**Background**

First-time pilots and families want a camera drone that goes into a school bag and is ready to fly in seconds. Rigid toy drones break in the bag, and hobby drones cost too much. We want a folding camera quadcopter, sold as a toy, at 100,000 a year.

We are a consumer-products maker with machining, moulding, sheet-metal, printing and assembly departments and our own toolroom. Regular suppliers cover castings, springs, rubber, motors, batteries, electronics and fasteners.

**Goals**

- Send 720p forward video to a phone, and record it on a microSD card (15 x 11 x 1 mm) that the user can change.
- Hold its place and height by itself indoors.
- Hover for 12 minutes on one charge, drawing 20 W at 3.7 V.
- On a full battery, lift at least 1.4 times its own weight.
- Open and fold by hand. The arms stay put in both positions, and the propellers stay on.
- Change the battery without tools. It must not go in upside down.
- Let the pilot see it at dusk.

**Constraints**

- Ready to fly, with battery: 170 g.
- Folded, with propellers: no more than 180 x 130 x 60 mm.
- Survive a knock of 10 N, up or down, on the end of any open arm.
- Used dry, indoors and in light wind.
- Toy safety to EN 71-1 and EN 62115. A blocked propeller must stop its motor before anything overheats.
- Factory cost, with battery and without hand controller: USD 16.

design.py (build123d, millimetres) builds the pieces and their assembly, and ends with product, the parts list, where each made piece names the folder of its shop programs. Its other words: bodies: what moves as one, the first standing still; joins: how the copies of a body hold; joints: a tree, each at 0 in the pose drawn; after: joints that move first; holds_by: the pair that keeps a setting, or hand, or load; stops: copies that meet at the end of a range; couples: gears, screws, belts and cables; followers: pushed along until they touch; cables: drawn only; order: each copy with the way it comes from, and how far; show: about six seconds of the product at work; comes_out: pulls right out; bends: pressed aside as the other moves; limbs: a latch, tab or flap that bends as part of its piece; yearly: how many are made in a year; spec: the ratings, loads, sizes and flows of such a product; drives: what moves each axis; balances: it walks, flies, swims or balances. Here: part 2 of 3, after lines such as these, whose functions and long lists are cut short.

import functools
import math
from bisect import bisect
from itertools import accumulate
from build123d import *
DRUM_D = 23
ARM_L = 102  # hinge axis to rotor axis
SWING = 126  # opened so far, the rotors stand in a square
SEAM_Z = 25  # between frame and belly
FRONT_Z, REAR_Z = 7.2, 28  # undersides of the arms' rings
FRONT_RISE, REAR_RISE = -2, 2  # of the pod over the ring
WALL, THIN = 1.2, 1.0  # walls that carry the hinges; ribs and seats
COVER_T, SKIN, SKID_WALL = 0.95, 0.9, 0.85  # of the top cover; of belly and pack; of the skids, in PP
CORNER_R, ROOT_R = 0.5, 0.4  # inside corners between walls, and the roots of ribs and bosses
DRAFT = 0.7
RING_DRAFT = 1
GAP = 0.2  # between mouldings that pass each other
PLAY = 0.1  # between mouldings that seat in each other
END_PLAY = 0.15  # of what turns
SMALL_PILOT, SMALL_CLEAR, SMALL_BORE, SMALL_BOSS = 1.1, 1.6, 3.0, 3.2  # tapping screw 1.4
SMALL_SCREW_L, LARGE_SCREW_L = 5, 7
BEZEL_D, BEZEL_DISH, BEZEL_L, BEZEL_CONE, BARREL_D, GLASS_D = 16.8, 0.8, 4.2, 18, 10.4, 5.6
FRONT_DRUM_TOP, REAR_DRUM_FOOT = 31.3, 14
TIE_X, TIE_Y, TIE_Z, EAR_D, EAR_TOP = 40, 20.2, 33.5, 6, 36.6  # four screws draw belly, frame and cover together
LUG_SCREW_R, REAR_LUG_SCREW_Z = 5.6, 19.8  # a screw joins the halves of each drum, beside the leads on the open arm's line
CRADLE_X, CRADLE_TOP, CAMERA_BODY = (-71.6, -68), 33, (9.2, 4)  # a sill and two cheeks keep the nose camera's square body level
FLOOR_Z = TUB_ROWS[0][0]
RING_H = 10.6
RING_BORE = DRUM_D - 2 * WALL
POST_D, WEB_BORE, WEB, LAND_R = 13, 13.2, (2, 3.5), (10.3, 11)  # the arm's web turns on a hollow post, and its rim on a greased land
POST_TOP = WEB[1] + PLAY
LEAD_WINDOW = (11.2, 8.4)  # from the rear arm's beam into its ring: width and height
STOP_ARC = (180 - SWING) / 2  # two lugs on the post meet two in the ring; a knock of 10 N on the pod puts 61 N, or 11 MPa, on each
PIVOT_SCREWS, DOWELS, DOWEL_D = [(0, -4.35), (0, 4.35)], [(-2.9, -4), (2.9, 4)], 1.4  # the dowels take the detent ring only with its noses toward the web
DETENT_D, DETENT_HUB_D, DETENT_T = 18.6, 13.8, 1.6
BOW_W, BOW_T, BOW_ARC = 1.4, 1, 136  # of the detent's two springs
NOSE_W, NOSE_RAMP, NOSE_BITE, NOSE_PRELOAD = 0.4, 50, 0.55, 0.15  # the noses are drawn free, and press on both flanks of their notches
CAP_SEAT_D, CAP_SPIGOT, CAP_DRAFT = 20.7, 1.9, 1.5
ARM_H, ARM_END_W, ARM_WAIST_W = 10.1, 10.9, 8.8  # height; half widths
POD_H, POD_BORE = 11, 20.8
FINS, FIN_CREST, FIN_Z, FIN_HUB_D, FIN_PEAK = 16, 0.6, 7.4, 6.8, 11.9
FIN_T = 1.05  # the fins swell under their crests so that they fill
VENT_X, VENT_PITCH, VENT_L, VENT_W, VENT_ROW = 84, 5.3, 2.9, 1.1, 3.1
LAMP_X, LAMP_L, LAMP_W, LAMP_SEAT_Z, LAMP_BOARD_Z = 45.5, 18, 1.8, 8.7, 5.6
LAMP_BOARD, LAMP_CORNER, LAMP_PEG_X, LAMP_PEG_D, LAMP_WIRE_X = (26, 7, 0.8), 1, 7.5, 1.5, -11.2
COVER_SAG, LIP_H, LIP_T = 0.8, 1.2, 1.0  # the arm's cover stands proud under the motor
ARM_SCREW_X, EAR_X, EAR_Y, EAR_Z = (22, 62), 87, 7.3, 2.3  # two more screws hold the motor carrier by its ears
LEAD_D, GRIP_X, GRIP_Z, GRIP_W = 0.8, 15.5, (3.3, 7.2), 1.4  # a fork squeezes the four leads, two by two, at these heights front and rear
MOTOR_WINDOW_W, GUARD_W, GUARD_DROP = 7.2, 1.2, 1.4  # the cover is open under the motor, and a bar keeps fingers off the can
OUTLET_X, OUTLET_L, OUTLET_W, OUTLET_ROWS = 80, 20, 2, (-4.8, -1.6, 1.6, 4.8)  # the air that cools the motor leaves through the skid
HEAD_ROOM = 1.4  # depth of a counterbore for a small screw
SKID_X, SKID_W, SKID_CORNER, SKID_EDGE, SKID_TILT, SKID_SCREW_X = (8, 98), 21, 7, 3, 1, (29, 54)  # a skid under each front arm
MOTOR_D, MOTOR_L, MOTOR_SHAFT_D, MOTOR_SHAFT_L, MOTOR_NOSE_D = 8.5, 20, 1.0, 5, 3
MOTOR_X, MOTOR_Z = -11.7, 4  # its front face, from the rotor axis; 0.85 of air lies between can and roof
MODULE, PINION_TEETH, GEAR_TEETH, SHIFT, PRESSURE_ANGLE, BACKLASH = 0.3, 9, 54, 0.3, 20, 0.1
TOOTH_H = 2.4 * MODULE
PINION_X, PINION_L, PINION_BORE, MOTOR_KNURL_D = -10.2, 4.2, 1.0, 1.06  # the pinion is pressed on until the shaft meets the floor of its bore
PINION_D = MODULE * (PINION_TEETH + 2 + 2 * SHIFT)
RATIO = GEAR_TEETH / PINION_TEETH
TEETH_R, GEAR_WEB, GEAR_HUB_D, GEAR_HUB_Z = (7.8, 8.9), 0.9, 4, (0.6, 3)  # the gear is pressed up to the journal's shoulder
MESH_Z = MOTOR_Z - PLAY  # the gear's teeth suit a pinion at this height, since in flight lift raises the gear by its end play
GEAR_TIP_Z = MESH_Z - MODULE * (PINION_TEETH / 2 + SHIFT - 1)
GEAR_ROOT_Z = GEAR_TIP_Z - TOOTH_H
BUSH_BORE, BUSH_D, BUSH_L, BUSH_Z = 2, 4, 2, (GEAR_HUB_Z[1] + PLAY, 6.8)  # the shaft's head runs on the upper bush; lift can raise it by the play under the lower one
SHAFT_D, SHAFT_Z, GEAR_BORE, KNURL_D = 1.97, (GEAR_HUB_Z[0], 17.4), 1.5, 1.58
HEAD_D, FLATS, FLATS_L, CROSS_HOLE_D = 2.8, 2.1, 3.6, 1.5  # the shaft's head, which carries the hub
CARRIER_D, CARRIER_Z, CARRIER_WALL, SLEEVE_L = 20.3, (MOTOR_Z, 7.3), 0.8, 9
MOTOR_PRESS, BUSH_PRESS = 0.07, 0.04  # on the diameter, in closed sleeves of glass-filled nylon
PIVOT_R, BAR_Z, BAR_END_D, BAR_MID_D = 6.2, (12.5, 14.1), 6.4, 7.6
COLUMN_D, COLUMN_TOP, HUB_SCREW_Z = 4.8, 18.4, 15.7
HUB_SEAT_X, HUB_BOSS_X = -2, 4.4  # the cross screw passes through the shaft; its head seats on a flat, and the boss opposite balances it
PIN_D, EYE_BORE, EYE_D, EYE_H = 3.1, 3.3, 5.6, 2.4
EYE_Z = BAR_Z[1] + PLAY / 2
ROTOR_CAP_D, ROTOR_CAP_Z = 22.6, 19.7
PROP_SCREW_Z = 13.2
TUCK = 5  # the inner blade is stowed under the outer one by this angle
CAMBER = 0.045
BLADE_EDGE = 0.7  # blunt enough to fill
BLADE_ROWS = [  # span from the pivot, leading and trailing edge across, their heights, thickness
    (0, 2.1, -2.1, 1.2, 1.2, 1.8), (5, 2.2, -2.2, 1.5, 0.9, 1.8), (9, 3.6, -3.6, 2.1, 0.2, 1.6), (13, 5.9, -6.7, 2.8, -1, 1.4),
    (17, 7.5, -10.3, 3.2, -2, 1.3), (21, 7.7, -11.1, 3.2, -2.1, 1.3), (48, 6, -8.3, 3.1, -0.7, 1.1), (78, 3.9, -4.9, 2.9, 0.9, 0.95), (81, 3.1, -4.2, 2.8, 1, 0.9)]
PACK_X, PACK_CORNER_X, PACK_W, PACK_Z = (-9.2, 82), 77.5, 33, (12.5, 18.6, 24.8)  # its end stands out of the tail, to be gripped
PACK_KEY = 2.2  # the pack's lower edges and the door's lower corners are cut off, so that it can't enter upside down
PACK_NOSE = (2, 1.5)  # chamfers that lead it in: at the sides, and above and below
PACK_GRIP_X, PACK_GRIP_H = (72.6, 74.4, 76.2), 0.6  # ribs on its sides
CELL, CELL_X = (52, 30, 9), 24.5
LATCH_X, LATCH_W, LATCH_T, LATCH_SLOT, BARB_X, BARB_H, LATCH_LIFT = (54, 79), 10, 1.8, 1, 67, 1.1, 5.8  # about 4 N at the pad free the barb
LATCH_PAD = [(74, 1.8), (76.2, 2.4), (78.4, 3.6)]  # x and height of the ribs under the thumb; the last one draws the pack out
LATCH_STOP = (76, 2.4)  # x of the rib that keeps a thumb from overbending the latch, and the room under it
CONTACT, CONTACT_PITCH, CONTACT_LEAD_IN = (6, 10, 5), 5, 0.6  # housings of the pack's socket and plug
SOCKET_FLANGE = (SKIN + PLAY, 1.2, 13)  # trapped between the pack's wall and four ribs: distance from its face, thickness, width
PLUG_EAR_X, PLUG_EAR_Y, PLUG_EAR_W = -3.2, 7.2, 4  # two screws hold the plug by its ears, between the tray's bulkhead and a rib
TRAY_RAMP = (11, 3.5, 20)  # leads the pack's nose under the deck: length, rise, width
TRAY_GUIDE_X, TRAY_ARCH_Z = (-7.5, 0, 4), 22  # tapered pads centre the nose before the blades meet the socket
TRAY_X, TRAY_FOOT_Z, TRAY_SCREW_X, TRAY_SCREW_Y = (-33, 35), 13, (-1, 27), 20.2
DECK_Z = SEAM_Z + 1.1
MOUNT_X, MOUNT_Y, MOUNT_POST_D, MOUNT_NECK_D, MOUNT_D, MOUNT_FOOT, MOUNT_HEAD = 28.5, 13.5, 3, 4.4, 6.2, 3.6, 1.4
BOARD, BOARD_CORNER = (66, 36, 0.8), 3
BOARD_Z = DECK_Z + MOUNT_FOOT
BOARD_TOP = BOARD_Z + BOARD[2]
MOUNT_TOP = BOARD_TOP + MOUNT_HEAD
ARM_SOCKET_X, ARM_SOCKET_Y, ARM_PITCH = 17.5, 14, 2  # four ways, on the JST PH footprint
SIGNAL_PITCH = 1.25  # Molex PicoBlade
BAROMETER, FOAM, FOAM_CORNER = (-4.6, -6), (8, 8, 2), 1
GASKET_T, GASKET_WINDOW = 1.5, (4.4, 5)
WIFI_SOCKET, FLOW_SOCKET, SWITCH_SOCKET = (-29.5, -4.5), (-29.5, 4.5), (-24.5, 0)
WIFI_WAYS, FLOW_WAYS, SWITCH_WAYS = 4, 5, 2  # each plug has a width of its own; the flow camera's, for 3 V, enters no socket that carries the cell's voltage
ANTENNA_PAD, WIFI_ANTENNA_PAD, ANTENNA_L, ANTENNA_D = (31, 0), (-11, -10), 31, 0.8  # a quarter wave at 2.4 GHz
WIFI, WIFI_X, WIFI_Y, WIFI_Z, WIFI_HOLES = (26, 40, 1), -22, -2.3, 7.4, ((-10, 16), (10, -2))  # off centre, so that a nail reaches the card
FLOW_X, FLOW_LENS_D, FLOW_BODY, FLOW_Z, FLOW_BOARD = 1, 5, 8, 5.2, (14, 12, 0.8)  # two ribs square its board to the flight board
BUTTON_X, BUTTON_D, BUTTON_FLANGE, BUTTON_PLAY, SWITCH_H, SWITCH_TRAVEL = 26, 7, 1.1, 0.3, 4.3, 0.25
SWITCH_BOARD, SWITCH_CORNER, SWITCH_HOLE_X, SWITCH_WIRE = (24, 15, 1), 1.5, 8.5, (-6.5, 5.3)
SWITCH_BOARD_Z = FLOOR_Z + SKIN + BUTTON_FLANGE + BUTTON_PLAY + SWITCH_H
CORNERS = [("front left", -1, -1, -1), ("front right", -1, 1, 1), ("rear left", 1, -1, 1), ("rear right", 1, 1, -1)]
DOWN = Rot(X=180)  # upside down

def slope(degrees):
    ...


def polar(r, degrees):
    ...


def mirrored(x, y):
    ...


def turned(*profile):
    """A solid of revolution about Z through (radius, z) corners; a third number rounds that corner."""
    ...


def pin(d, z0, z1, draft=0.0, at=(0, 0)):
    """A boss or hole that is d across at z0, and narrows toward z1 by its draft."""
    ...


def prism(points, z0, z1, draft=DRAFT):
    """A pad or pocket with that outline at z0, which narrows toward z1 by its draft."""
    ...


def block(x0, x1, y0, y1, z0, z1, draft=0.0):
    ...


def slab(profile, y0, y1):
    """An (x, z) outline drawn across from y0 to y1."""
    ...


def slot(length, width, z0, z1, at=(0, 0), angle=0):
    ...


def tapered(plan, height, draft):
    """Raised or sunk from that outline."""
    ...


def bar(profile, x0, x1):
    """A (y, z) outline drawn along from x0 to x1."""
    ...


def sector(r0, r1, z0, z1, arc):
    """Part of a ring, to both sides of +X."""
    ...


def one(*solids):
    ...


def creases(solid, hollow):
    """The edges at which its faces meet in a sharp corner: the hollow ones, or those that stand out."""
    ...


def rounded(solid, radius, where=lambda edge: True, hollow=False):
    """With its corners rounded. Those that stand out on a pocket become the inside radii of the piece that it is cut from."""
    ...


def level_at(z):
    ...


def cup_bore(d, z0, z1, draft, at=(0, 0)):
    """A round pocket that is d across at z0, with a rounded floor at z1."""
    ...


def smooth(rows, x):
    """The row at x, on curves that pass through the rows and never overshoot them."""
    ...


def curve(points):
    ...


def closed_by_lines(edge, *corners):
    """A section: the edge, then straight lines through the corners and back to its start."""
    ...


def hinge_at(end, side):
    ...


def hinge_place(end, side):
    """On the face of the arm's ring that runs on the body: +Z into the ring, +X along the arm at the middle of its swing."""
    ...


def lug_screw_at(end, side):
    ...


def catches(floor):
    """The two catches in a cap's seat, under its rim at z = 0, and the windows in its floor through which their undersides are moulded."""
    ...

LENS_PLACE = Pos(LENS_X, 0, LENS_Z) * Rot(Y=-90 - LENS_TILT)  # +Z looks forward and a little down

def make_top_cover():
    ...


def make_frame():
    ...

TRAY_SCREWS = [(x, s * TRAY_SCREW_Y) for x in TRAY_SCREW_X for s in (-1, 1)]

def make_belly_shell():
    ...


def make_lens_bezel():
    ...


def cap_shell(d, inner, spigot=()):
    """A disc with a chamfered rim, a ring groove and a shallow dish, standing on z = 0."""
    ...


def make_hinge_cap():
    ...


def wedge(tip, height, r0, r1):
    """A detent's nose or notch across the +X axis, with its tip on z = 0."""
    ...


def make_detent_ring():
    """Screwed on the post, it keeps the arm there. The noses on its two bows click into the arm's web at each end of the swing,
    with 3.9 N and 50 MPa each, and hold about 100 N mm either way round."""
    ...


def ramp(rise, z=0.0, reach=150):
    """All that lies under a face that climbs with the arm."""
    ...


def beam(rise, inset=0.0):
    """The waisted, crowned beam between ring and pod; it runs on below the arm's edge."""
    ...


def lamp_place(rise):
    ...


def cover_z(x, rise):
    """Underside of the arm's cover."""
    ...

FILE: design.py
def arm_screws(rise):
    """x, y and the height at which each screw's head bears."""
    return [(x, 0, cover_z(x, rise) + HEAD_ROOM) for x in ARM_SCREW_X] + [(EAR_X, s * EAR_Y, rise + EAR_Z - THIN) for s in (-1, 1)]


def pod_fins():
    """The cone that covers the upper bush, and the fins that carry it."""
    r, hub = POD_BORE / 2 + 0.4, FIN_HUB_D / 2
    roof_z, bore = BUSH_Z[1] + BUSH_L + PLAY, HEAD_D / 2 + 0.25
    cone = turned((bore, roof_z), (hub, roof_z), (hub - 0.05, POD_H - 0.9), (bore + 0.7, FIN_PEAK - 1), (bore + 0.6, FIN_PEAK), (bore, FIN_PEAK))
    sections = []
    for x, top, t in ((bore + 0.3, FIN_PEAK - 0.1, FIN_CREST), (4, POD_H + 0.2, FIN_T - 0.1), (r, POD_H - 0.3, FIN_T)):
        half = [(min(FIN_CREST, t - 0.2) / 2, top), (t / 2, top - 0.6), (t / 2 + 0.05, FIN_Z)]
        sections.append(Wire.make_polygon([(x, y, z) for y, z in (*half, *((-y, z) for y, z in half[::-1]))]))
    fin = Solid.make_loft(sections, True).cut(pin(FIN_HUB_D + 0.1, FIN_Z - 1, roof_z, 3))
    with BuildSketch(Plane.XY.offset(FIN_Z)) as root:  # rounds the corners between a fin and the pod's bore
        Circle(r)
        Circle(POD_BORE / 2 - 0.07, mode=Mode.SUBTRACT)
        Rectangle(2 * r, 3, align=(Align.MIN, Align.CENTER), mode=Mode.INTERSECT)
        with Locations((r - 1, 0)):
            Rectangle(1.4, FIN_T + 0.06)
        fillet(root.vertices().filter_by(lambda v: abs(v.Y) < 1 and v.X > r - 1), CORNER_R)
    fin = fin.fuse(tapered(root.sketch.face(), POD_H - 0.9 - FIN_Z, RING_DRAFT))
    return one(cone, *(Rot(Z=360 * k / FINS) * fin for k in range(FINS)))


def arm_vents(rise):
    """Five staggered rows over the motor; the screw bosses take the place of three vents."""
    spots = [(VENT_X - VENT_PITCH * k + abs(row) * 1.4, row * VENT_ROW) for row in range(-2, 3) for k in range(5) if k or abs(row) < 2]
    with BuildSketch() as plan:
        SlotOverall(VENT_L, VENT_W)
    vent = DOWN * tapered(plan.sketch.face(), ARM_H / 2, DRAFT)
    return [Pos(*at, rise + ARM_H + 0.5) * vent for at in spots if at != (VENT_X - 4 * VENT_PITCH, 0)]


def ring_place(front):
    """The face of the arm's ring that runs on the body, with +Z into the ring."""
    return Pos(Z=RING_H) * Rot(X=180) if front else Location()


REAR_RIM = Pos(Z=RING_H) * Rot(Z=90)  # the catches stand across the arm, clear of the detent's tracks


def lead_window():
    width, height = LEAD_WINDOW
    shut_off = prism([polar(RING_BORE / 2 - 0.55, 15 * k) for k in range(24)], -1, height, -3)  # flat facets, on which the mould's halves meet
    return block(0, DRUM_D, -width / 2, width / 2, -1, height, 3).cut(shut_off)


def arm_shell(rise, front):
    pod, face = (ARM_L, 0), ring_place(front)
    room = rounded(beam(rise, THIN), 3 * CORNER_R, lambda edge: edge.length > ARM_L - 1 and (edge @ 0.5).Z > rise / 2).cut(pin(DRUM_D - 0.4, rise + FIN_Z, DRUM_D, -DRAFT, pod))
    room = room.cut(pin(DRUM_D - 0.45, RING_H - WEB[1], DRUM_D, -DRAFT) if front else pin(DRUM_D - 0.7, -DRUM_D / 3, DRUM_D, -DRAFT))
    with BuildPart() as arm:
        add([beam(rise), pin(DRUM_D + 0.3, -4, RING_H, RING_DRAFT), pin(DRUM_D + 0.3, rise - 4, rise + POD_H, RING_DRAFT, pod)])
        add(ramp(rise), mode=Mode.SUBTRACT)
        add([room, cup_bore(RING_BORE + 0.1, -1, RING_H - WEB[1], RING_DRAFT) if front else cup_bore(CAP_SEAT_D, RING_H, WEB[1], CAP_DRAFT)], mode=Mode.SUBTRACT)
        add(Pos(ARM_L, 0, rise) * turned((0, -1), (POD_BORE / 2 + 0.06, -1), (POD_BORE / 2 - 0.08, FIN_Z), (POD_BORE / 2, POD_H + 1), (0, POD_H + 1)), mode=Mode.SUBTRACT)
        add(Pos(ARM_L, 0, rise) * pod_fins())

        # The ring: a web that turns on the post, the stop lugs on one side of it, and the detent's notches on the other.
        add(face * cup_bore(RING_BORE, 0, WEB[0], RING_DRAFT), mode=Mode.SUBTRACT)
        add([face * Rot(Z=angle) * sector(WEB_BORE / 2 + 0.3, RING_BORE / 2 + 0.3, PLAY, WEB[0] + 0.5, STOP_ARC) for angle in (0, 180)])
        r, depth = WEB_BORE / 2, NOSE_BITE + PLAY
        add(face * turned((0, WEB[0]), (r + 0.25, WEB[0]), (r, WEB[0] + 0.3), (r, WEB[1]), (0, WEB[1])), mode=Mode.SUBTRACT)
        notch = Pos(Z=WEB[1] - depth) * wedge(NOSE_W - 2 * PLAY / slope(NOSE_RAMP), depth, DETENT_D / 2 - BOW_W - GAP, DETENT_D / 2 + GAP)
        add([face * Rot(Z=angle + s * SWING / 2) * notch for angle in (0, 180) for s in (-1, 1)], mode=Mode.SUBTRACT)
        if not front:
            catch, windows = catches(-RING_H)
            add([REAR_RIM * solid for solid in catch])
            add([lead_window() & pin(DRUM_D + 0.2, -1, RING_H), *(REAR_RIM * solid for solid in windows)], mode=Mode.SUBTRACT)

        # Bosses for the cover, and the flat seat of the lamp lens.
        for x, y, z in arm_screws(rise):
            foot = z + (2 * THIN if y else THIN)
            boss = pin(SMALL_BOSS, foot, DRUM_D, -DRAFT, (x, y))
            if y:
                boss = boss.fuse(block(x - 1.3, x + 1.3, y, math.copysign(DRUM_D, y), foot, DRUM_D, -DRAFT))
            add(boss & beam(rise, THIN / 2))
            add(pin(SMALL_PILOT, foot, z + SMALL_SCREW_L + 0.6, at=(x, y)), mode=Mode.SUBTRACT)
        grip_z = GRIP_Z[not front]
        fork = block(GRIP_X - 0.55, GRIP_X + 0.55, -2, 2, grip_z - 1.2, DRUM_D, -RING_DRAFT)
        add(fork.cut(block(0, ARM_L, -GRIP_W / 2 - 0.04, GRIP_W / 2 + 0.04, grip_z - 1.3, grip_z + 1, RING_DRAFT)) & beam(rise, THIN / 2))
        add((lamp_place(rise) * block(-LAMP_L / 2 - 2.5, LAMP_L / 2 + 2.5, -2.4, 2.4, LAMP_SEAT_Z, DRUM_D, -5)) & beam(rise, THIN / 2))
        window = (lamp_place(rise) * Pos(Z=LAMP_SEAT_Z + 0.5)).position
        add(slot(LAMP_L + GAP, LAMP_W + GAP, window.Z - 2, DRUM_D, (window.X, 0)), mode=Mode.SUBTRACT)
        add(arm_vents(rise), mode=Mode.SUBTRACT)
    return arm.part


def make_front_arm():
    return arm_shell(FRONT_RISE, front=True)


def make_rear_arm():
    return arm_shell(REAR_RISE, front=False)


def arm_cover_outline(front, inset=0.0):
    """The opening under an arm, less its clearance, as an upright solid."""
    clear = THIN + 0.15 + inset
    w, waist = ARM_END_W - clear, ARM_WAIST_W - clear
    with BuildSketch(Plane.XY.offset(-DRUM_D / 2)) as plan:
        with BuildLine():
            for s in (-1, 1):
                ThreePointArc((0, s * w), (ARM_L / 2, s * waist), (ARM_L, s * w))
            for x in (0, ARM_L):
                Line((x, -w), (x, w))
        make_face()
        with Locations((ARM_L, 0)):
            Circle(POD_BORE / 2 - 0.15 - inset)
        if front:
            Circle(RING_BORE / 2 - 0.15 - inset)
        else:
            Circle(DRUM_D / 2 + 0.4, mode=Mode.SUBTRACT)  # the body's lug closes the rear ring
            Rectangle(18, DRUM_D, mode=Mode.SUBTRACT)
    return Solid.extrude(plan.sketch.face(), (0, 0, DRUM_D))


MOTOR_WINDOW_X = (ARM_L + MOTOR_X - MOTOR_L - GAP, ARM_L + MOTOR_X + CARRIER_WALL + GAP)


def arm_cover(rise, front):
    sag, plan = rise - COVER_SAG, arm_cover_outline(front)
    with BuildPart() as cover:
        add(plan & ramp(sag, THIN + LIP_H))
        add(arm_cover_outline(front, LIP_T).cut(ramp(sag, THIN)), mode=Mode.SUBTRACT)
        for x, y, z in arm_screws(rise):
            cup = pin(SMALL_BORE + 2 * LIP_T, z + THIN, z - 3, -DRAFT, (x, y))
            add((cup.fuse(block(x - 2.3, x + 2.3, y, math.copysign(DRUM_D, y), z + THIN, z - 3, -DRAFT)) if y else cup) & plan)
            well = slot(2 * SMALL_BORE, SMALL_BORE, z - 4, z, (x, y + math.copysign(SMALL_BORE / 2, y)), 90) if y else pin(SMALL_BORE, z, z - 4, at=(x, y))
            add([well, pin(SMALL_CLEAR, z, z + 2, at=(x, y))], mode=Mode.SUBTRACT)
        (back, nose), half = MOTOR_WINDOW_X, MOTOR_WINDOW_W / 2
        add(block(ARM_SCREW_X[1] + 2, back, -0.55, 0.55, sag + 0.5, rise + EAR_Z, DRAFT))  # keeps the motor from backing out of mesh
        clear = Pos(nose, 0, rise + MOTOR_Z) * Rot(Y=-90) * pin(MOTOR_D + 2 * (CARRIER_WALL + GAP), 0, nose - back)
        add([block(back, nose, -half, half, sag - 1, rise + EAR_Z), clear], mode=Mode.SUBTRACT)
        if front:
            for x in SKID_SCREW_X:
                z = cover_z(x, rise)
                add(pin(SMALL_BOSS, z + SMALL_SCREW_L - 0.3, z + 0.5, -DRAFT, (x, 0)))
                add(pin(SMALL_PILOT, z - 1, z + SMALL_SCREW_L, at=(x, 0)), mode=Mode.SUBTRACT)
        add(ramp(sag), mode=Mode.SUBTRACT)
        low, high = sag - GUARD_DROP, sag - GUARD_DROP + THIN
        add(slab([(back - 3, sag), (back - 0.6, low), (nose + 0.6, low), (nose + 3, sag), (nose, sag), (nose, high), (back, high), (back, sag)], -GUARD_W / 2, GUARD_W / 2))
    return cover.part


def make_front_arm_cover():
    return arm_cover(FRONT_RISE, front=True)


def make_rear_arm_cover():
    return arm_cover(REAR_RISE, front=False)


def skid_form(inset=0.0):
    length = SKID_X[1] - SKID_X[0]
    sole = Pos(SKID_X[1] - SKID_EDGE, 0, -FRONT_Z) * Rot(Y=SKID_TILT) * Pos(SKID_EDGE - length / 2, 0, inset)
    with BuildPart() as form:
        with BuildSketch():
            RectangleRounded(length - 2 * inset - 0.5, SKID_W - 2 * inset - 0.5, SKID_CORNER - inset)
        extrude(amount=FRONT_Z + 3, taper=-2.5)
        fillet(form.edges().group_by(Axis.Z)[0], SKID_EDGE - inset)
    return sole * form.part


def skid_seat(x):
    return cover_z(x, FRONT_RISE) - THIN


def make_skid():
    with BuildPart() as skid:
        add(skid_form().cut(skid_form(SKID_WALL)))
        for x in SKID_SCREW_X:
            add(pin(SMALL_BORE + 2 * LIP_T, 1, -FRONT_Z, -DRAFT, (x, 0)) & skid_form(THIN / 2))
            add([pin(SMALL_BORE, skid_seat(x), -FRONT_Z - 1, -DRAFT, (x, 0)), pin(SMALL_CLEAR, skid_seat(x), 2, at=(x, 0))], mode=Mode.SUBTRACT)
        add([slot(OUTLET_L, OUTLET_W, -DRUM_D, DRUM_D, (OUTLET_X, y)) for y in OUTLET_ROWS], mode=Mode.SUBTRACT)
        add(ramp(FRONT_RISE - COVER_SAG), mode=Mode.INTERSECT)
    return skid.part


def make_lamp_lens():
    """Stands on the lamp board's top."""
    seat = LAMP_SEAT_Z - LAMP_BOARD_Z - LAMP_BOARD[2]
    with BuildPart() as lens:
        add(slot(LAMP_L + 4, 4.2, seat - THIN, seat))
        add(slot(LAMP_L, LAMP_W, seat, seat + 1.1))
        with Locations((-LAMP_PEG_X, 0), (LAMP_PEG_X, 0)):
            add([pin(2.6, seat - THIN, 0), pin(LAMP_PEG_D - 0.05, 0, -LAMP_BOARD[2] - 0.2)])
    return lens.part


def bare_board(size, corner, holes):
    with BuildPart() as board:
        with BuildSketch():
            RectangleRounded(size[0], size[1], corner)
            for d, spots in holes:
                with Locations(*spots):
                    Circle(d / 2, mode=Mode.SUBTRACT)
        extrude(amount=size[2])
    return board.part


def make_lamp_board():
    return bare_board(LAMP_BOARD, LAMP_CORNER, [(LAMP_PEG_D, [(-LAMP_PEG_X, 0), (LAMP_PEG_X, 0)])])


# ================================================================ rotor drive
MOTOR_PLACE = Pos(MOTOR_X, 0, MOTOR_Z) * Rot(Y=90)


def motor_seat(length=SLEEVE_L + 1):
    """The bore that grips the motor, and the pinion's way into the gear's room."""
    r = (MOTOR_D - MOTOR_PRESS) / 2
    return MOTOR_PLACE * turned((0, 2.7), (PINION_D / 2 + 0.2, 2.7), (PINION_D / 2 + 0.2, 0), (r, 0), (r, 0.5 - SLEEVE_L), (r + 0.25, -SLEEVE_L), (r + 0.25, -length), (0, -length))


def make_motor_carrier():
    (foot, top), ear, sleeve = CARRIER_Z, EAR_X - ARM_L, MOTOR_D - MOTOR_PRESS + 2 * CARRIER_WALL
    with BuildPart() as carrier:
        add(MOTOR_PLACE * pin(sleeve, -SLEEVE_L, CARRIER_WALL))
        add(block(MOTOR_X, 0, -sleeve, sleeve, top, POD_H), mode=Mode.SUBTRACT)
        add([pin(CARRIER_D, foot, top, DRAFT), block(MOTOR_X - 1, -CARRIER_D / 2 + 2, -sleeve / 2 - 0.1, sleeve / 2 + 0.1, foot, top, DRAFT)])
        add([slot(2 * EAR_Y + 2.8, 4, EAR_Z, EAR_Z + THIN, (ear, 0), 90), block(ear - 2, ear + 2, -sleeve / 2 - 0.2, sleeve / 2 + 0.2, EAR_Z + THIN, foot + 0.5)])
        add(pin(CARRIER_D - 2 * CARRIER_WALL, foot, top - CARRIER_WALL, DRAFT), mode=Mode.SUBTRACT)
        add([pin(BUSH_D + 1.7, top - 0.4, BUSH_Z[0] + PLAY, DRAFT), pin(BUSH_D + 1.7, top - 0.4, BUSH_Z[1] + BUSH_L, DRAFT)])
        low, high, seat = BUSH_Z[0] + PLAY, BUSH_Z[1] + BUSH_L, (BUSH_D - BUSH_PRESS) / 2
        add(turned((0, low), (seat + 0.2, low), (seat, low + 0.3), (seat, BUSH_Z[0] + BUSH_L), (1.4, BUSH_Z[0] + BUSH_L), (1.4, BUSH_Z[1]), (seat, BUSH_Z[1]),
                   (seat, high - 0.3), (seat + 0.2, high), (0, high)), mode=Mode.SUBTRACT)
        add(motor_seat(), mode=Mode.SUBTRACT)
        with Locations((ear, -EAR_Y), (ear, EAR_Y)):
            add(pin(SMALL_CLEAR, EAR_Z, top), mode=Mode.SUBTRACT)
    return carrier.part


def pinion_half_tooth(r):
    """Half the angle that a pinion tooth takes at radius r, without backlash, and the pressure angle there."""
    standard = math.radians(PRESSURE_ANGLE)
    there = math.acos(min(MODULE * PINION_TEETH / 2 * math.cos(standard) / r, 1))
    return (math.pi / 2 + 2 * SHIFT * math.tan(standard)) / PINION_TEETH + math.tan(standard) - standard - math.tan(there) + there, there


def make_pinion():
    base = MODULE * PINION_TEETH / 2 * math.cos(math.radians(PRESSURE_ANGLE))
    root, tip = PINION_D / 2 - TOOTH_H, PINION_D / 2
    flank = [(r, math.degrees(pinion_half_tooth(r)[0])) for r in (base, (base + tip) / 2, tip)]
    pitch = 360 / PINION_TEETH
    with BuildPart() as pinion:
        with BuildSketch():
            with BuildLine():
                for k in range(PINION_TEETH):
                    middle = pitch * (k + 0.5)
                    for s in (-1, 1):
                        Line(polar(root, middle + s * flank[0][1]), polar(base, middle + s * flank[0][1]))
                        ThreePointArc(*(polar(r, middle + s * a) for r, a in flank))
                    ThreePointArc(polar(tip, middle - flank[2][1]), polar(tip, middle), polar(tip, middle + flank[2][1]))
                    ThreePointArc(polar(root, middle + flank[0][1]), polar(root, middle + pitch / 2), polar(root, middle + pitch - flank[0][1]))
            make_face()
        extrude(amount=PINION_L)
        bore, floor = PINION_BORE / 2, MOTOR_X + MOTOR_SHAFT_L - PINION_X
        add(turned((0, 0), (bore + 0.15, 0), (bore, 0.3), (bore, floor), (0, floor)), mode=Mode.SUBTRACT)
    return pinion.part


def crown_tooth_section(r):
    """At each radius a crown tooth is the rack that rolls on the pinion there."""
    rolling = r / RATIO
    half_angle, pressure = pinion_half_tooth(rolling)
    half = lambda z: rolling * (math.pi / PINION_TEETH - half_angle) - BACKLASH / 2 - (z - MESH_Z + rolling) * math.tan(pressure)
    root, tip = min(half(GEAR_ROOT_Z), math.pi * r / GEAR_TEETH - 0.1), half(GEAR_TIP_Z)
    return Wire.make_polygon([(r, -root, GEAR_ROOT_Z), (r, root, GEAR_ROOT_Z), (r, tip, GEAR_TIP_Z), (r, -tip, GEAR_TIP_Z)])


def make_crown_gear():
    (low, high), hub, bore, r = GEAR_HUB_Z, GEAR_HUB_D / 2, GEAR_BORE / 2, TEETH_R[1] + 0.05
    with BuildPart() as gear:
        add(turned((bore, low), (hub, low), (hub, GEAR_ROOT_Z - GEAR_WEB), (r, GEAR_ROOT_Z - GEAR_WEB), (r, GEAR_ROOT_Z), (hub, GEAR_ROOT_Z),
                   (hub - 0.3, high), (bore, high)))
        with PolarLocations(0, GEAR_TEETH):
            add(Solid.make_loft([crown_tooth_section(r) for r in TEETH_R], True))
    return gear.part


def shaft_profile():
    (low, high), knurl, r, head, shoulder = SHAFT_Z, KNURL_D / 2, SHAFT_D / 2, HEAD_D / 2, BUSH_Z[1] + BUSH_L
    return [(0, low), (knurl - 0.2, low), (knurl, low + 0.35), (knurl, GEAR_HUB_Z[1]), (r, GEAR_HUB_Z[1]), (r, shoulder), (head, shoulder), (head, high - 0.4), (head - 0.4, high), (0, high)]


def headed_shaft():
    top = SHAFT_Z[1]
    return turned(*shaft_profile()).cut(*(block(s * FLATS / 2, s * HEAD_D, -HEAD_D, HEAD_D, top - FLATS_L, top) for s in (-1, 1)))


def cross_hole(d, reach):
    return Pos(0, 0, HUB_SCREW_Z) * Rot(Y=90) * pin(d, *reach)


def make_rotor_shaft():
    """Knurled under the gear. Its head bears the mesh's downward push on the upper bush, and has two flats and a cross hole for the hub."""
    with BuildPart() as shaft:
        add(headed_shaft())
        add(cross_hole(CROSS_HOLE_D, (-HEAD_D, HEAD_D)), mode=Mode.SUBTRACT)
    return shaft.part


# ================================================================ propeller
def make_propeller_hub():
    pivots, bore, half, top = [(0, -PIVOT_R), (0, PIVOT_R)], HEAD_D / 2 + 0.03, FLATS / 2 + 0.03, SHAFT_Z[1]
    with BuildPart() as hub:
        with BuildSketch(Plane.XY.offset(BAR_Z[0])) as bar:
            SlotCenterToCenter(2 * PIVOT_R, BAR_END_D, rotation=90)
            Circle(BAR_MID_D / 2)
            fillet([v for v in bar.vertices() if abs(v.Y) < PIVOT_R - 1 and abs(v.Y) > 1], 4)
        extrude(amount=BAR_Z[1] - BAR_Z[0])
        add(pin(COLUMN_D, BAR_Z[1], COLUMN_TOP, DRAFT))
        add(block(0, HUB_BOSS_X, -1.6, 1.6, BAR_Z[1] - 0.5, HUB_SCREW_Z + 1.6))
        add(block(-COLUMN_D, HUB_SEAT_X, -COLUMN_D, COLUMN_D, BAR_Z[1], COLUMN_TOP), mode=Mode.SUBTRACT)
        mouth = turned((0, BAR_Z[0]), (bore + 0.3, BAR_Z[0]), (bore, BAR_Z[0] + 0.3), (bore, top - FLATS_L + PLAY), (0, top - FLATS_L + PLAY))
        add([mouth, pin(2 * bore, BAR_Z[0], top) & block(-half, half, -HEAD_D, HEAD_D, BAR_Z[0], top), cross_hole(SMALL_PILOT, (HUB_SEAT_X, HUB_BOSS_X))], mode=Mode.SUBTRACT)
        with Locations(*pivots):
            add([pin(SMALL_BORE, BAR_Z[0], PROP_SCREW_Z), pin(SMALL_CLEAR, *BAR_Z)], mode=Mode.SUBTRACT)
    return hub.part


def make_rotor_cap():
    """Its two posts are the blades' pivot pins."""
    with BuildPart() as cap:
        add(Pos(0, 0, ROTOR_CAP_Z) * cap_shell(ROTOR_CAP_D, ROTOR_CAP_D / 2 - 2.2))
        with Locations((0, -PIVOT_R), (0, PIVOT_R)):
            shoulder = BAR_Z[1] + EYE_H + END_PLAY
            add(turned((0, BAR_Z[1]), (PIN_D / 2 - 0.2, BAR_Z[1]), (PIN_D / 2, BAR_Z[1] + 0.2), (PIN_D / 2, shoulder), (2.1, shoulder), (2.15, ROTOR_CAP_Z + 0.8), (0, ROTOR_CAP_Z + 0.8)))
            add(pin(SMALL_PILOT, BAR_Z[1], PROP_SCREW_Z + SMALL_SCREW_L + 0.8), mode=Mode.SUBTRACT)
    return cap.part


def blade_stations():
    """Rows at even steps, closer at root and tip."""
    span = BLADE_ROWS[-1][0]
    return [smooth(BLADE_ROWS, span * (u - 0.11 * math.sin(2 * math.pi * u) - 0.1 * math.sin(math.pi * u))) for u in (k / 22 for k in range(23))]


def blade_line(row, hand, face, beyond=0.0):
    """Points from trailing to leading edge on the upper (1) or lower (-1) face of a section, or on its mean line (0)."""
    s, lead, trail, lead_z, trail_z, thick = row
    chord, points = lead - trail, []
    for k in range(7):
        u = -beyond / chord + (1 + 2 * beyond / chord) * k / 6
        bow = 4 * u * (1 - u)
        half = (BLADE_EDGE + (thick - BLADE_EDGE) * bow * (0.7 + 0.6 * u)) / 2
        points.append((s, hand * (trail + chord * u), trail_z + (lead_z - trail_z) * u + CAMBER * chord * bow + face * half))
    return points


def blade(hand):
    sections = []
    for row in blade_stations():
        upper, lower = curve(blade_line(row, hand, 1)), curve(blade_line(row, hand, -1)[::-1])
        sections.append(Wire([upper, Edge.make_line(upper @ 1, lower @ 0), lower, Edge.make_line(lower @ 1, upper @ 0)]))
    with BuildPart() as piece:
        add(Solid.make_loft(sections))
        add(pin(EYE_D, 0, EYE_H))
        add(pin(EYE_BORE, -1, EYE_H + 1), mode=Mode.SUBTRACT)
    return piece.part


def make_blade_ccw():
    return blade(1)


def make_blade_cw():
    return blade(-1)


# ================================================================ pack, tray, boards
def pack_form(z0, z1, inset=0.0):
    """From the pack's seam to its floor or roof; the nose's corners are cut off, and the rear end is bowed like the tail."""
    wires = []
    for z, more in ((z0, inset), (z1, inset + abs(z1 - z0) * slope(DRAFT))):
        w, front, corner = PACK_W / 2 - more, PACK_X[0] + more, PACK_NOSE[0] - more * (2 - math.sqrt(2))
        end = Edge.make_three_point_arc((PACK_CORNER_X - more * 0.7, -w, z), (PACK_X[1] - more, 0, z), (PACK_CORNER_X - more * 0.7, w, z))
        wires.append(closed_by_lines(end, (front + corner, w, z), (front, w - corner, z), (front, corner - w, z), (front + corner, -w, z)))
    return Solid.make_loft(wires, True).cut(*pack_bevels(inset))


def pack_bevels(inset=0.0):
    """What the key takes off the pack's lower edges, and the lead-in off its nose."""
    (floor, _, top), front, w = PACK_Z, PACK_X[0], PACK_W / 2
    key, nose = (size + inset * math.sqrt(2) for size in (PACK_KEY, PACK_NOSE[1]))
    keys = [bar([(s * (w - key - 1), floor - 1), (s * (w + 1), floor + key + 1), (s * (w + 1), floor - 1)], front - 1, PACK_X[1]) for s in (-1, 1)]
    return keys + [slab([(front - 1, z + way * (nose + 1)), (front + nose + 1, z - way), (front - 1, z - way)], -w - 1, w + 1) for z, way in ((floor, 1), (top, -1))]


def contact_window():
    _, w, h = CONTACT
    return block(PACK_X[0] - 1, PACK_X[0] + 2, -w / 2, w / 2, PACK_Z[1] - h / 2, PACK_Z[1] + h / 2)


def pack_ribs(face):
    """In the half whose floor or roof lies at that height: two ribs behind the socket's flange, and the ribs that the fingers grip."""
    seam, (start, thick, _) = PACK_Z[1], SOCKET_FLANGE
    way, back, w = math.copysign(1, face - seam), PACK_X[0] + start + thick + 0.05, CONTACT[1] / 2
    stops = [block(back, back + 4.5, s * (w + 0.3), s * (w + 1.4), seam + way * 0.8, face - way * SKIN / 2, -0.55) for s in (-1, 1)]
    grips = [block(x - 0.5, x + 0.5, s * (PACK_W / 2 - 0.6), s * (PACK_W / 2 + PACK_GRIP_H), seam, seam + way * 3.4, DRAFT) for x in PACK_GRIP_X for s in (-1, 1)]
    return stops + grips


def pack_shell(face):
    """The half whose floor or roof lies at that height, with the same wall round its corners."""
    seam = PACK_Z[1]
    way = math.copysign(1, face - seam)
    outside, room = (rounded(pack_form(seam, face - way * inset, inset), CORNER_R + SKIN - inset, lambda edge: not level_at(seam)(edge)) for inset in (0, SKIN))
    return outside.cut(room, contact_window())

def make_pack_base():
    (floor, seam, _), (root, tip), w = PACK_Z, LATCH_X, LATCH_W / 2
    with BuildPart() as base:
        add(pack_shell(floor))
        inside = []
        for x0, x1 in ((PACK_X[0] + PACK_NOSE[0] + THIN, CELL_X - CELL[0] / 2 - 0.5), (CELL_X + CELL[0] / 2 + 0.5, CELL_X + CELL[0] / 2 + 8)):  # tongues that locate the lid and the cell
            for s in (-1, 1):
                y = s * (PACK_W / 2 - SKIN)
                inside += [block(x0, x1, y - s * 1.05, y - s * 0.07, seam + 1.5, floor + 0.5, -0.55), block(x0 - 0.5, x1 - 0.1, y - s * 0.5, y + s * 0.4, seam, floor + 0.5)]
        add([rib.cut(*pack_bevels(SKIN / 2)) for rib in inside])
        add(block(PACK_X[0] + 0.5, PACK_X[0] + CONTACT[0] - 0.5, -0.5, 0.5, seam - CONTACT[2] / 2, floor + 0.5, -DRAFT).cut(*pack_bevels(SKIN / 2)))  # carries the socket
        add(pack_ribs(floor))

        # The latch: a tongue cut out of the floor, with a barb and a ribbed thumb pad.
        gap = block(root, tip + LATCH_SLOT, -w - LATCH_SLOT, w + LATCH_SLOT, floor - 1, floor + LATCH_T).cut(block(root - 1, tip, -w, w, floor - 2, seam))
        add(gap, mode=Mode.SUBTRACT)
        add(slab([(root - 3, floor + SKIN), (root - 1, floor + LATCH_T), (tip, floor + LATCH_T), (tip, floor + SKIN)], -w, w))
        add(slab([(BARB_X - 3.5, floor), (BARB_X - 0.5, floor - BARB_H), (BARB_X, floor - BARB_H), (BARB_X, floor)], -w + 0.5, w - 0.5))
        add([block(x - 0.6, x + 0.6, -w + 0.5, w - 0.5, floor, floor - height, 1.5) for x, height in LATCH_PAD])
        fillet([edge for edge in creases(base.part, hollow=True) if level_at(floor)(edge) and edge.length > w and BARB_X + 1 < edge.center().X < tip - 1], ROOT_R)
    return base.part


def make_pack_lid():
    (floor, _, top), (x, room) = PACK_Z, LATCH_STOP
    with BuildPart() as lid:
        add(pack_shell(top))
        add([block(x - 0.55, x + 0.55, -2, 2, top - SKIN / 2, floor + LATCH_T + room, DRAFT), *pack_ribs(top)])
    return lid.part


TRAY_BAY = PACK_W / 2 + GAP  # half width
PLUG_SCREWS = [(PACK_X[0] + PLUG_EAR_X, s * PLUG_EAR_Y) for s in (-1, 1)]
PLUG_TOP = PACK_Z[1] + CONTACT[2] / 2


def tray_arches():
    """The tray's walls are open ahead of the pack and between its feet."""
    spans = ((TRAY_X[0] + 5, PACK_X[0] - 4), (TRAY_GUIDE_X[2] + 1, TRAY_SCREW_X[1] - 4))
    return [rounded(block(*span, -PACK_W, PACK_W, TRAY_FOOT_Z - 1, TRAY_ARCH_Z, 5), 2, lambda edge: level_at(TRAY_ARCH_Z)(edge) and edge.length > PACK_W) for span in spans]


def make_battery_tray():
    (length, w, h), (ramp_l, ramp_rise, ramp_w), mouth = CONTACT, TRAY_RAMP, TRAY_X[1]
    stop, behind = PACK_X[0] - 0.02, PACK_X[0] - length - 0.05
    with BuildPart() as tray:
        add(rounded(block(*TRAY_X, -TRAY_BAY - 1.15, TRAY_BAY + 1.15, TRAY_FOOT_Z, DECK_Z, 0.55), CORNER_R + THIN, lambda edge: level_at(DECK_Z)(edge) and edge.length > PACK_W + 5))
        for x in TRAY_SCREW_X:
            add(slot(2 * TRAY_SCREW_Y + 4, 4.4, TRAY_FOOT_Z, TRAY_FOOT_Z + THIN, (x, 0), 90))
        add(slab([(mouth - 1, SEAM_Z), (mouth, SEAM_Z), (mouth + ramp_l, SEAM_Z + ramp_rise), (mouth + ramp_l, DECK_Z + ramp_rise), (mouth, DECK_Z), (mouth - 1, DECK_Z)], -ramp_w / 2, ramp_w / 2))
        (pad, knee, toe), bay, guide = TRAY_GUIDE_X, TRAY_BAY + 0.12, PACK_W / 2 + 0.15
        half = [(TRAY_X[0] - 1, bay), (mouth - 1.5, bay), (mouth + 1, bay + 0.7)]  # its mouth flares
        room = prism([*half, *((x, -y) for x, y in half[::-1])], TRAY_FOOT_Z, SEAM_Z, 0.55)
        add([rounded(room, CORNER_R, lambda edge: level_at(SEAM_Z)(edge) and abs(edge.center().Y) > 1), *tray_arches()], mode=Mode.SUBTRACT)
        add([prism([(pad, s * guide), (knee, s * guide), (toe, s * (bay + 0.3)), (pad, s * (bay + 0.3))], TRAY_FOOT_Z, SEAM_Z + 0.5, -0.55) for s in (-1, 1)])
        bulkhead = block(stop - 1.2, stop + 0.05, -TRAY_BAY - 0.6, TRAY_BAY + 0.6, SEAM_Z + 0.5, PACK_Z[1] - h / 2, 0.55)
        add(bulkhead.cut(block(-100, 100, -w / 2, w / 2, PLUG_TOP, PACK_Z[0], -0.55)))
        fillet([edge for edge in creases(tray.part, hollow=True) if level_at(SEAM_Z)(edge) and edge.length > PACK_W - 2], ROOT_R)
        add(block(behind - 5, behind, -0.55, 0.55, PACK_Z[1] - 1, SEAM_Z + 0.5, -0.55))  # takes the push of the pack off the plug
        with Locations(*PLUG_SCREWS):
            add([pin(SMALL_BOSS + 0.6, PLUG_TOP, SEAM_Z + 0.5, -DRAFT), block(0, -PLUG_EAR_X - 0.5, -1.9, 1.9, PLUG_TOP, SEAM_Z + 0.5, -DRAFT)])
            add(pin(SMALL_PILOT, PLUG_TOP, PLUG_TOP - WALL + SMALL_SCREW_L + 0.5), mode=Mode.SUBTRACT)
        with Locations(*mirrored(MOUNT_X, MOUNT_Y)):
            add(pin(MOUNT_POST_D - PLAY, MOUNT_TOP, DECK_Z - 0.5, -RING_DRAFT))
            add(pin(SMALL_PILOT, MOUNT_TOP, DECK_Z + 0.2), mode=Mode.SUBTRACT)
        with BuildSketch(Plane.XY.offset(SEAM_Z)):  # windows for the supply leads and for air
            for x, window in ((-20.5, 10), (-0.5, 14), (16.5, 14)):
                with Locations((x, -7), (x, 7)):
                    RectangleRounded(window, 12, 1.5)
        extrude(amount=2, mode=Mode.SUBTRACT)
        with Locations(*TRAY_SCREWS):
            add(pin(SMALL_CLEAR, TRAY_FOOT_Z, TRAY_FOOT_Z + 2), mode=Mode.SUBTRACT)
    return tray.part


def make_soft_mount():
    bore, waist, r, groove = MOUNT_POST_D / 2, MOUNT_NECK_D / 2, MOUNT_D / 2, MOUNT_FOOT + BOARD[2]
    with BuildPart() as mount:
        add(turned((bore, 0), (r, 0), (r, MOUNT_FOOT), (waist, MOUNT_FOOT), (waist, groove), (r - 0.3, groove), (r - 0.3, groove + 0.5),
                   (r - 0.7, groove + MOUNT_HEAD), (bore, groove + MOUNT_HEAD)))
    return mount.part


def make_barometer_gasket():
    """A frame of double-sided foam tape round the pressure sensor, higher than its lid, so that no adhesive comes near the port."""
    with BuildPart() as gasket:
        with BuildSketch():
            RectangleRounded(*FOAM[:2], FOAM_CORNER)
            RectangleRounded(*GASKET_WINDOW, FOAM_CORNER / 2, mode=Mode.SUBTRACT)
        extrude(amount=GASKET_T)
    return gasket.part


def make_barometer_foam():
    """Open-cell and without adhesive: it lies on the gasket, lets the air through and keeps the rotors' gusts off the sensor."""
    with BuildPart() as foam:
        with BuildSketch():
            RectangleRounded(*FOAM[:2], FOAM_CORNER)
        extrude(amount=FOAM[2])
    return foam.part


def make_flight_board():
    return bare_board(BOARD, BOARD_CORNER, [(MOUNT_NECK_D, mirrored(MOUNT_X, MOUNT_Y))])


def make_switch_board():
    return bare_board(SWITCH_BOARD, SWITCH_CORNER, [(SMALL_CLEAR, [(-SWITCH_HOLE_X, 0), (SWITCH_HOLE_X, 0)])])


def make_power_button():
    """Its flange rests on the belly's floor at z = 0."""
    r = BUTTON_D / 2
    with BuildPart() as button:
        add(turned((0, -SKIN - 0.5), (r - 0.4, -SKIN - 0.5), (r, -SKIN - 0.1), (r, 0), (r + 1.2, 0), (r + 1.2, BUTTON_FLANGE), (0, BUTTON_FLANGE)))
    return button.part


# ================================================================ bought parts
def tapping_screw(d, length, head=None):
    """Pan head with a cross recess; the head bears on z = 0."""
    r, h = 0.95 * d, 0.83 * d
    washer = [(head / 2, 0), (head / 2, 0.35), (r, 0.35)] if head else [(r, 0)]
    with BuildPart() as screw:
        add(turned((0, -length), (0.1 * d, -length), (d / 2, -length + 0.8 * d), (d / 2, 0), *washer, (r, 0.58 * h), (0.66 * d, h), (0, h)))
        with Locations((0, 0, h)):
            for angle in (0, 90):
                Box(d, 0.22 * d, h, rotation=(0, 0, angle), mode=Mode.SUBTRACT)
    return screw.part


def make_small_screw():
    return tapping_screw(1.4, SMALL_SCREW_L)


def make_large_screw():
    return tapping_screw(2, LARGE_SCREW_L)


def make_mount_screw():
    return tapping_screw(1.4, SMALL_SCREW_L, head=4.6)


def make_shaft_bush():
    r = BUSH_D / 2
    with BuildPart() as bush:
        add(turned((BUSH_BORE / 2, 0), (r - 0.15, 0), (r, 0.15), (r, BUSH_L - 0.15), (r - 0.15, BUSH_L), (BUSH_BORE / 2, BUSH_L)))
    return bush.part


def make_motor_can():
    with BuildPart() as can:
        add(pin(MOTOR_D, -MOTOR_L, 0))
        fillet(can.edges().group_by(Axis.Z)[-1], 0.4)
        add(pin(MOTOR_NOSE_D, 0, 0.5))
        add([pin(MOTOR_D - 1, -MOTOR_L, -MOTOR_L + 0.4), pin(MOTOR_SHAFT_D + 0.06, 0.5, -MOTOR_L + 2)], mode=Mode.SUBTRACT)
    return can.part


def make_motor_shaft():
    """Knurled where the pinion is pressed on."""
    with BuildPart() as shaft:
        add(pin(MOTOR_SHAFT_D, -MOTOR_L + 3, MOTOR_SHAFT_L))
        chamfer(shaft.edges().group_by(Axis.Z)[-1], 0.1)
        add(pin(MOTOR_KNURL_D, MOTOR_SHAFT_L - 3, MOTOR_SHAFT_L - 0.5))
    return shaft.part


def make_nose_camera():
    """Looks along +Z; the bezel's face is z = 0."""
    r, glass, front, flange = BARREL_D / 2, GLASS_D / 2, -BEZEL_DISH + 0.2, -BEZEL_L + 0.4
    with BuildPart() as camera:
        add(turned((0, front - 1), (glass, front - 1), (glass, front - 0.1), (glass + 0.3, front - 0.1), (glass + 0.4, front - 0.5), (r - 1.3, front - 0.5), (r - 1.1, front),
                   (r - 0.2, front), (r, front - 0.2), (r, flange), (0, flange)))
        half = CAMERA_BODY[0] / 2
        add(block(-half, half, -half, half, flange, flange - CAMERA_BODY[1]))
    return camera.part


def make_camera_lens():
    front = -BEZEL_DISH + 0.2
    with BuildPart() as lens:
        with Locations((0, 0, front + 0.2 - 6)):
            Sphere(6)
        add(pin(GLASS_D, front - 1, 1), mode=Mode.INTERSECT)
    return lens.part


def make_flow_camera():
    """Looks down; its body stands on z = 0."""
    half, (x, y) = FLOW_BODY / 2, (size / 2 for size in FLOW_BOARD[:2])
    with BuildPart() as camera:
        add([pin(FLOW_LENS_D, 0, FLOOR_Z - FLOW_Z + 0.3), block(-half, half, -half, half, 0, 2.4), block(-x, x, -y, y, 2.4, 2.4 + FLOW_BOARD[2]), block(-6.5, -3.5, -4, 4, 3.2, 4.8)])
        add(pin(FLOW_LENS_D / 2, FLOOR_Z - FLOW_Z, FLOOR_Z - FLOW_Z + 0.7), mode=Mode.SUBTRACT)
    return camera.part


def make_wifi_module():
    x, y, t = WIFI[0] / 2, WIFI[1] / 2, WIFI[2]
    with BuildPart() as module:
        add(bare_board(WIFI, 1.5, [(SMALL_CLEAR, WIFI_HOLES)]))
        add(block(-7, 7, -y, -y + 14.5, t, t + 1.85))  # push-push microSD holder
        add(block(-5.6, 5.6, -y, -y + 13.5, t + 0.4, t + 1.4), mode=Mode.SUBTRACT)
        add([block(-4, 6, -3, 8, t, t + 1.6), block(-x + 0.5, -x + 4, -6, 6, t, t + 1.2), block(-5, 2, 13, 16.5, t, t + 2.2)])  # screening can, ribbon socket, lead socket
    return module.part


def make_cell():
    length, width, thick = CELL
    with BuildPart() as cell:
        with Locations((2, 0, thick / 2)):
            Box(length - 4, width, thick)
        fillet(cell.edges().filter_by(Axis.X), 2.4)
        add(block(-length / 2, -length / 2 + 4, -width / 2 + 1, width / 2 - 1, 2.7, 6.3))  # protection board
    return cell.part


BLADE_SPOTS = [(0, -CONTACT_PITCH / 2), (0, CONTACT_PITCH / 2)]


def make_pack_socket():
    (length, w, h), (start, thick, width), more = CONTACT, SOCKET_FLANGE, CONTACT_LEAD_IN
    with BuildPart() as socket:
        add([block(0, length, -w / 2, w / 2, -h / 2, h / 2), block(start, start + thick, -width / 2, width / 2, -h / 2, h / 2)])
        with Locations(*BLADE_SPOTS):
            add([block(0, 4.52, -0.32, 0.32, -1.42, 1.42), Rot(Y=90) * block(-1.42 - more, 1.42 + more, -0.32 - more, 0.32 + more, 0, more, 45)], mode=Mode.SUBTRACT)
    return socket.part


def make_battery_plug():
    length, w, h = CONTACT
    with BuildPart() as plug:
        add([block(-length, 0, -w / 2, w / 2, -h / 2, h / 2), slot(2 * PLUG_EAR_Y + PLUG_EAR_W, PLUG_EAR_W, h / 2 - WALL, h / 2, (PLUG_EAR_X, 0), 90)])
        with Locations(*BLADE_SPOTS):
            add([block(0, 4, -0.3, 0.3, -1.4, 1.4), Rot(Y=90) * block(-1.4, 1.4, -0.3, 0.3, 4, 4.5, 20)])
        with Locations((PLUG_EAR_X, -PLUG_EAR_Y), (PLUG_EAR_X, PLUG_EAR_Y)):
            add(pin(SMALL_CLEAR, 0, h), mode=Mode.SUBTRACT)
    return plug.part


def header_size(ways, pitch):
    """Half length, half width and height of an upright wire-to-board socket."""
    return ((ways - 1) * pitch / 2 + 1.95, 2.25, 6) if pitch == ARM_PITCH else ((ways - 1) * pitch / 2 + 1.5, 1.6, 4.2)


def header(ways, pitch):
    x, y, h = header_size(ways, pitch)
    with BuildPart() as socket:
        add(block(-x, x, -y, y, 0, h))
        add([block(-x + 0.5, x - 0.5, -y + 0.5, y - 0.5, 1.5, h), block(-pitch / 2, pitch / 2, -y, 0, 2.5, h)], mode=Mode.SUBTRACT)  # mouth and keyway
    return socket.part


def header_plug(ways, pitch):
    x, y, h = header_size(ways, pitch)
    with BuildPart() as plug:
        add([block(-x + 0.48, x - 0.48, -y + 0.48, y - 0.48, 1.5, h), block(-x + 0.1, x - 0.1, -y + 0.3, y - 0.3, h, h + 1.2), block(-pitch / 2 + 0.1, pitch / 2 - 0.1, -y, 0, 2.6, h)])
    return plug.part


def make_arm_socket():
    return header(4, ARM_PITCH)


def make_arm_plug():
    return header_plug(4, ARM_PITCH)


def make_signal_socket():
    return header(WIFI_WAYS, SIGNAL_PITCH)


def make_signal_plug():
    return header_plug(WIFI_WAYS, SIGNAL_PITCH)


def make_flow_socket():
    return header(FLOW_WAYS, SIGNAL_PITCH)


def make_flow_plug():
    return header_plug(FLOW_WAYS, SIGNAL_PITCH)


def make_switch_socket():
    return header(SWITCH_WAYS, SIGNAL_PITCH)


def make_switch_plug():
    return header_plug(SWITCH_WAYS, SIGNAL_PITCH)


def make_antenna():
    rise = 3
    with BuildPart() as antenna:
        with BuildLine() as way:
            FilletPolyline((0, 0, 0), (0, 0, rise), (ANTENNA_L - rise, 0, rise), radius=rise - 0.5)
        with BuildSketch():
            Circle(ANTENNA_D / 2)
        sweep(path=way.line)
    return antenna.part


def make_tact_switch():
    with BuildPart() as body:
        add([block(-3, 3, -3, 3, 0, 3.5), *(block(-4.5, 4.5, y - 0.35, y + 0.35, 0, 0.3) for y in (-2.25, 2.25))])
        add(pin(3.7, 3.5, 2.2), mode=Mode.SUBTRACT)
    return body.part


def make_switch_plunger():
    with BuildPart() as plunger:
        add(pin(3.5, 2.7, SWITCH_H))
        chamfer(plunger.edges().group_by(Axis.Z)[-1], 0.15)
    return plunger.part


# ================================================================ places
RISES = [FRONT_RISE if end < 0 else REAR_RISE for _, end, _, _ in CORNERS]
ARMS = [Pos(*hinge_at(end, side), FRONT_Z if end < 0 else REAR_Z) * Rot(Z=0 if end < 0 else 180) for _, end, side, _ in CORNERS]
PODS = [arm * Pos(ARM_L, 0, rise) for arm, rise in zip(ARMS, RISES)]
ROTORS = [pod * Rot(Z=180) for pod in PODS]  # +X points back along the arm
MOTORS = [pod * MOTOR_PLACE for pod in PODS]
LAMPS = [arm * lamp_place(rise) * Pos(0, 0, LAMP_BOARD_Z) for arm, rise in zip(ARMS, RISES)]
BLADES = [[rotor * Pos(0, -sense * PIVOT_R, EYE_Z), rotor * Pos(0, sense * PIVOT_R, EYE_Z) * Rot(Z=-sense * TUCK)] for rotor, (*_, sense) in zip(ROTORS, CORNERS)]
DETENTS = [hinge_place(end, side) * Pos(Z=POST_TOP) for _, end, side, _ in CORNERS]
ARM_SOCKETS = [Pos(end * ARM_SOCKET_X, side * ARM_SOCKET_Y, BOARD_TOP) for _, end, side, _ in CORNERS]
SIGNAL_SOCKETS = [Pos(*at, BOARD_TOP) * Rot(Z=90) for at in (WIFI_SOCKET, FLOW_SOCKET, SWITCH_SOCKET)]
SWITCH_PLACE = Pos(BUTTON_X, 0, SWITCH_BOARD_Z) * DOWN
CONTACT_PLACE = Pos(PACK_X[0], 0, PACK_Z[1])
ANTENNAS = [Pos(*ANTENNA_PAD, BOARD_TOP), Pos(WIFI_X + WIFI_ANTENNA_PAD[0], WIFI_Y + WIFI_ANTENNA_PAD[1], WIFI_Z + WIFI[2]) * Rot(Z=180)]

if __name__ == "__main__":
    small_screw, large_screw, mount_screw = make_small_screw(), make_large_screw(), make_mount_screw()
    front_arm, rear_arm, front_cover, rear_cover, skid = make_front_arm(), make_rear_arm(), make_front_arm_cover(), make_rear_arm_cover(), make_skid()
    detent_ring, hinge_cap, lamp_lens, lamp_board = make_detent_ring(), make_hinge_cap(), make_lamp_lens(), make_lamp_board()
    carrier, bush, motor_can, motor_shaft = make_motor_carrier(), make_shaft_bush(), make_motor_can(), make_motor_shaft()
    pinion, crown_gear, rotor_shaft = make_pinion(), make_crown_gear(), make_rotor_shaft()
    hub, rotor_cap, blade_cw, blade_ccw = make_propeller_hub(), make_rotor_cap(), make_blade_cw(), make_blade_ccw()
    soft_mount, antenna = make_soft_mount(), make_antenna()
    arm_socket, arm_plug = make_arm_socket(), make_arm_plug()
    assembly = Compound(children=[
        Location() * make_belly_shell(),  # Belly shell-1
        Location() * make_frame(),  # Frame-1
        Location() * make_top_cover(),  # Top cover-1
        LENS_PLACE * make_lens_bezel(),  # Lens bezel-1
        LENS_PLACE * make_nose_camera(),  # Nose camera-1
        LENS_PLACE * make_camera_lens(),  # Camera lens-1
        *[Pos(*at, TIE_Z - THIN) * DOWN * large_screw for at in mirrored(TIE_X, TIE_Y)],  # Cover screw
        *[Pos(*lug_screw_at(end, side)) * (Pos(Z=SEAM_Z + WALL) if end < 0 else Pos(Z=REAR_LUG_SCREW_Z) * DOWN) * large_screw for _, end, side, _ in CORNERS],  # Lug screw
        *[place * detent_ring for place in DETENTS],  # Detent ring
        *[place * Pos(*at, DETENT_T) * small_screw for place in DETENTS for at in PIVOT_SCREWS],  # Pivot screw
        *[Pos(*hinge_at(end, side), FRONT_DRUM_TOP if end < 0 else REAR_Z + RING_H) * hinge_cap for _, end, side, _ in CORNERS],  # Hinge cap
        *[place * front_arm for place in ARMS[:2]],  # Front arm
        *[place * rear_arm for place in ARMS[2:]],  # Rear arm
        *[place * front_cover for place in ARMS[:2]],  # Front arm cover
        *[place * rear_cover for place in ARMS[2:]],  # Rear arm cover
        *[place * Pos(*at) * DOWN * small_screw for place, rise in zip(ARMS, RISES) for at in arm_screws(rise)],  # Arm screw
        *[place * skid for place in ARMS[:2]],  # Skid
        *[place * Pos(x, 0, skid_seat(x)) * DOWN * small_screw for place in ARMS[:2] for x in SKID_SCREW_X],  # Skid screw
        *[place * lamp_board for place in LAMPS],  # Lamp board
        *[place * Pos(Z=LAMP_BOARD[2]) * lamp_lens for place in LAMPS],  # Lamp lens
        *[place * carrier for place in PODS],  # Motor carrier
        *[place * Pos(Z=z) * bush for place in PODS for z in BUSH_Z],  # Shaft bush
        *[place * motor_can for place in MOTORS],  # Motor can
        *[place * motor_shaft for place in MOTORS],  # Motor shaft
        *[place * Pos(Z=PINION_X - MOTOR_X) * pinion for place in MOTORS],  # Pinion
        *[place * crown_gear for place in ROTORS],  # Crown gear
        *[place * rotor_shaft for place in ROTORS],  # Rotor shaft
        *[place * hub for place in ROTORS],  # Propeller hub
        *[place * Pos(HUB_SEAT_X, 0, HUB_SCREW_Z) * Rot(Y=-90) * small_screw for place in ROTORS],  # Hub screw
        *[place * rotor_cap for place in ROTORS],  # Rotor cap
        *[place * Pos(0, y, PROP_SCREW_Z) * DOWN * small_screw for place in ROTORS for y in (-PIVOT_R, PIVOT_R)],  # Blade screw
        *[place * blade_cw for place in BLADES[0] + BLADES[3]],  # Blade CW
        *[place * blade_ccw for place in BLADES[1] + BLADES[2]],  # Blade CCW
        Location() * make_battery_tray(),  # Battery tray-1
        *[Pos(x, s * TRAY_SCREW_Y, TRAY_FOOT_Z + THIN) * small_screw for x in TRAY_SCREW_X for s in (-1, 1)],  # Tray screw
        CONTACT_PLACE * make_battery_plug(),  # Battery plug-1
        *[Pos(*at, PLUG_TOP - WALL) * DOWN * small_screw for at in PLUG_SCREWS],  # Plug screw
        *[Pos(*at, DECK_Z) * soft_mount for at in mirrored(MOUNT_X, MOUNT_Y)],  # Soft mount
        *[Pos(*at, MOUNT_TOP) * mount_screw for at in mirrored(MOUNT_X, MOUNT_Y)],  # Mount screw
        Pos(Z=BOARD_Z) * make_flight_board(),  # Flight board-1
        Pos(*BAROMETER, BOARD_TOP) * make_barometer_gasket(),  # Barometer gasket-1
        Pos(*BAROMETER, BOARD_TOP + GASKET_T) * make_barometer_foam(),  # Barometer foam-1
        *[place * arm_socket for place in ARM_SOCKETS],  # Arm socket
        *[place * arm_plug for place in ARM_SOCKETS],  # Arm plug
        SIGNAL_SOCKETS[0] * make_signal_socket(),  # Signal socket-1
        SIGNAL_SOCKETS[0] * make_signal_plug(),  # Signal plug-1
        SIGNAL_SOCKETS[1] * make_flow_socket(),  # Flow socket-1
        SIGNAL_SOCKETS[1] * make_flow_plug(),  # Flow plug-1
        SIGNAL_SOCKETS[2] * make_switch_socket(),  # Switch socket-1
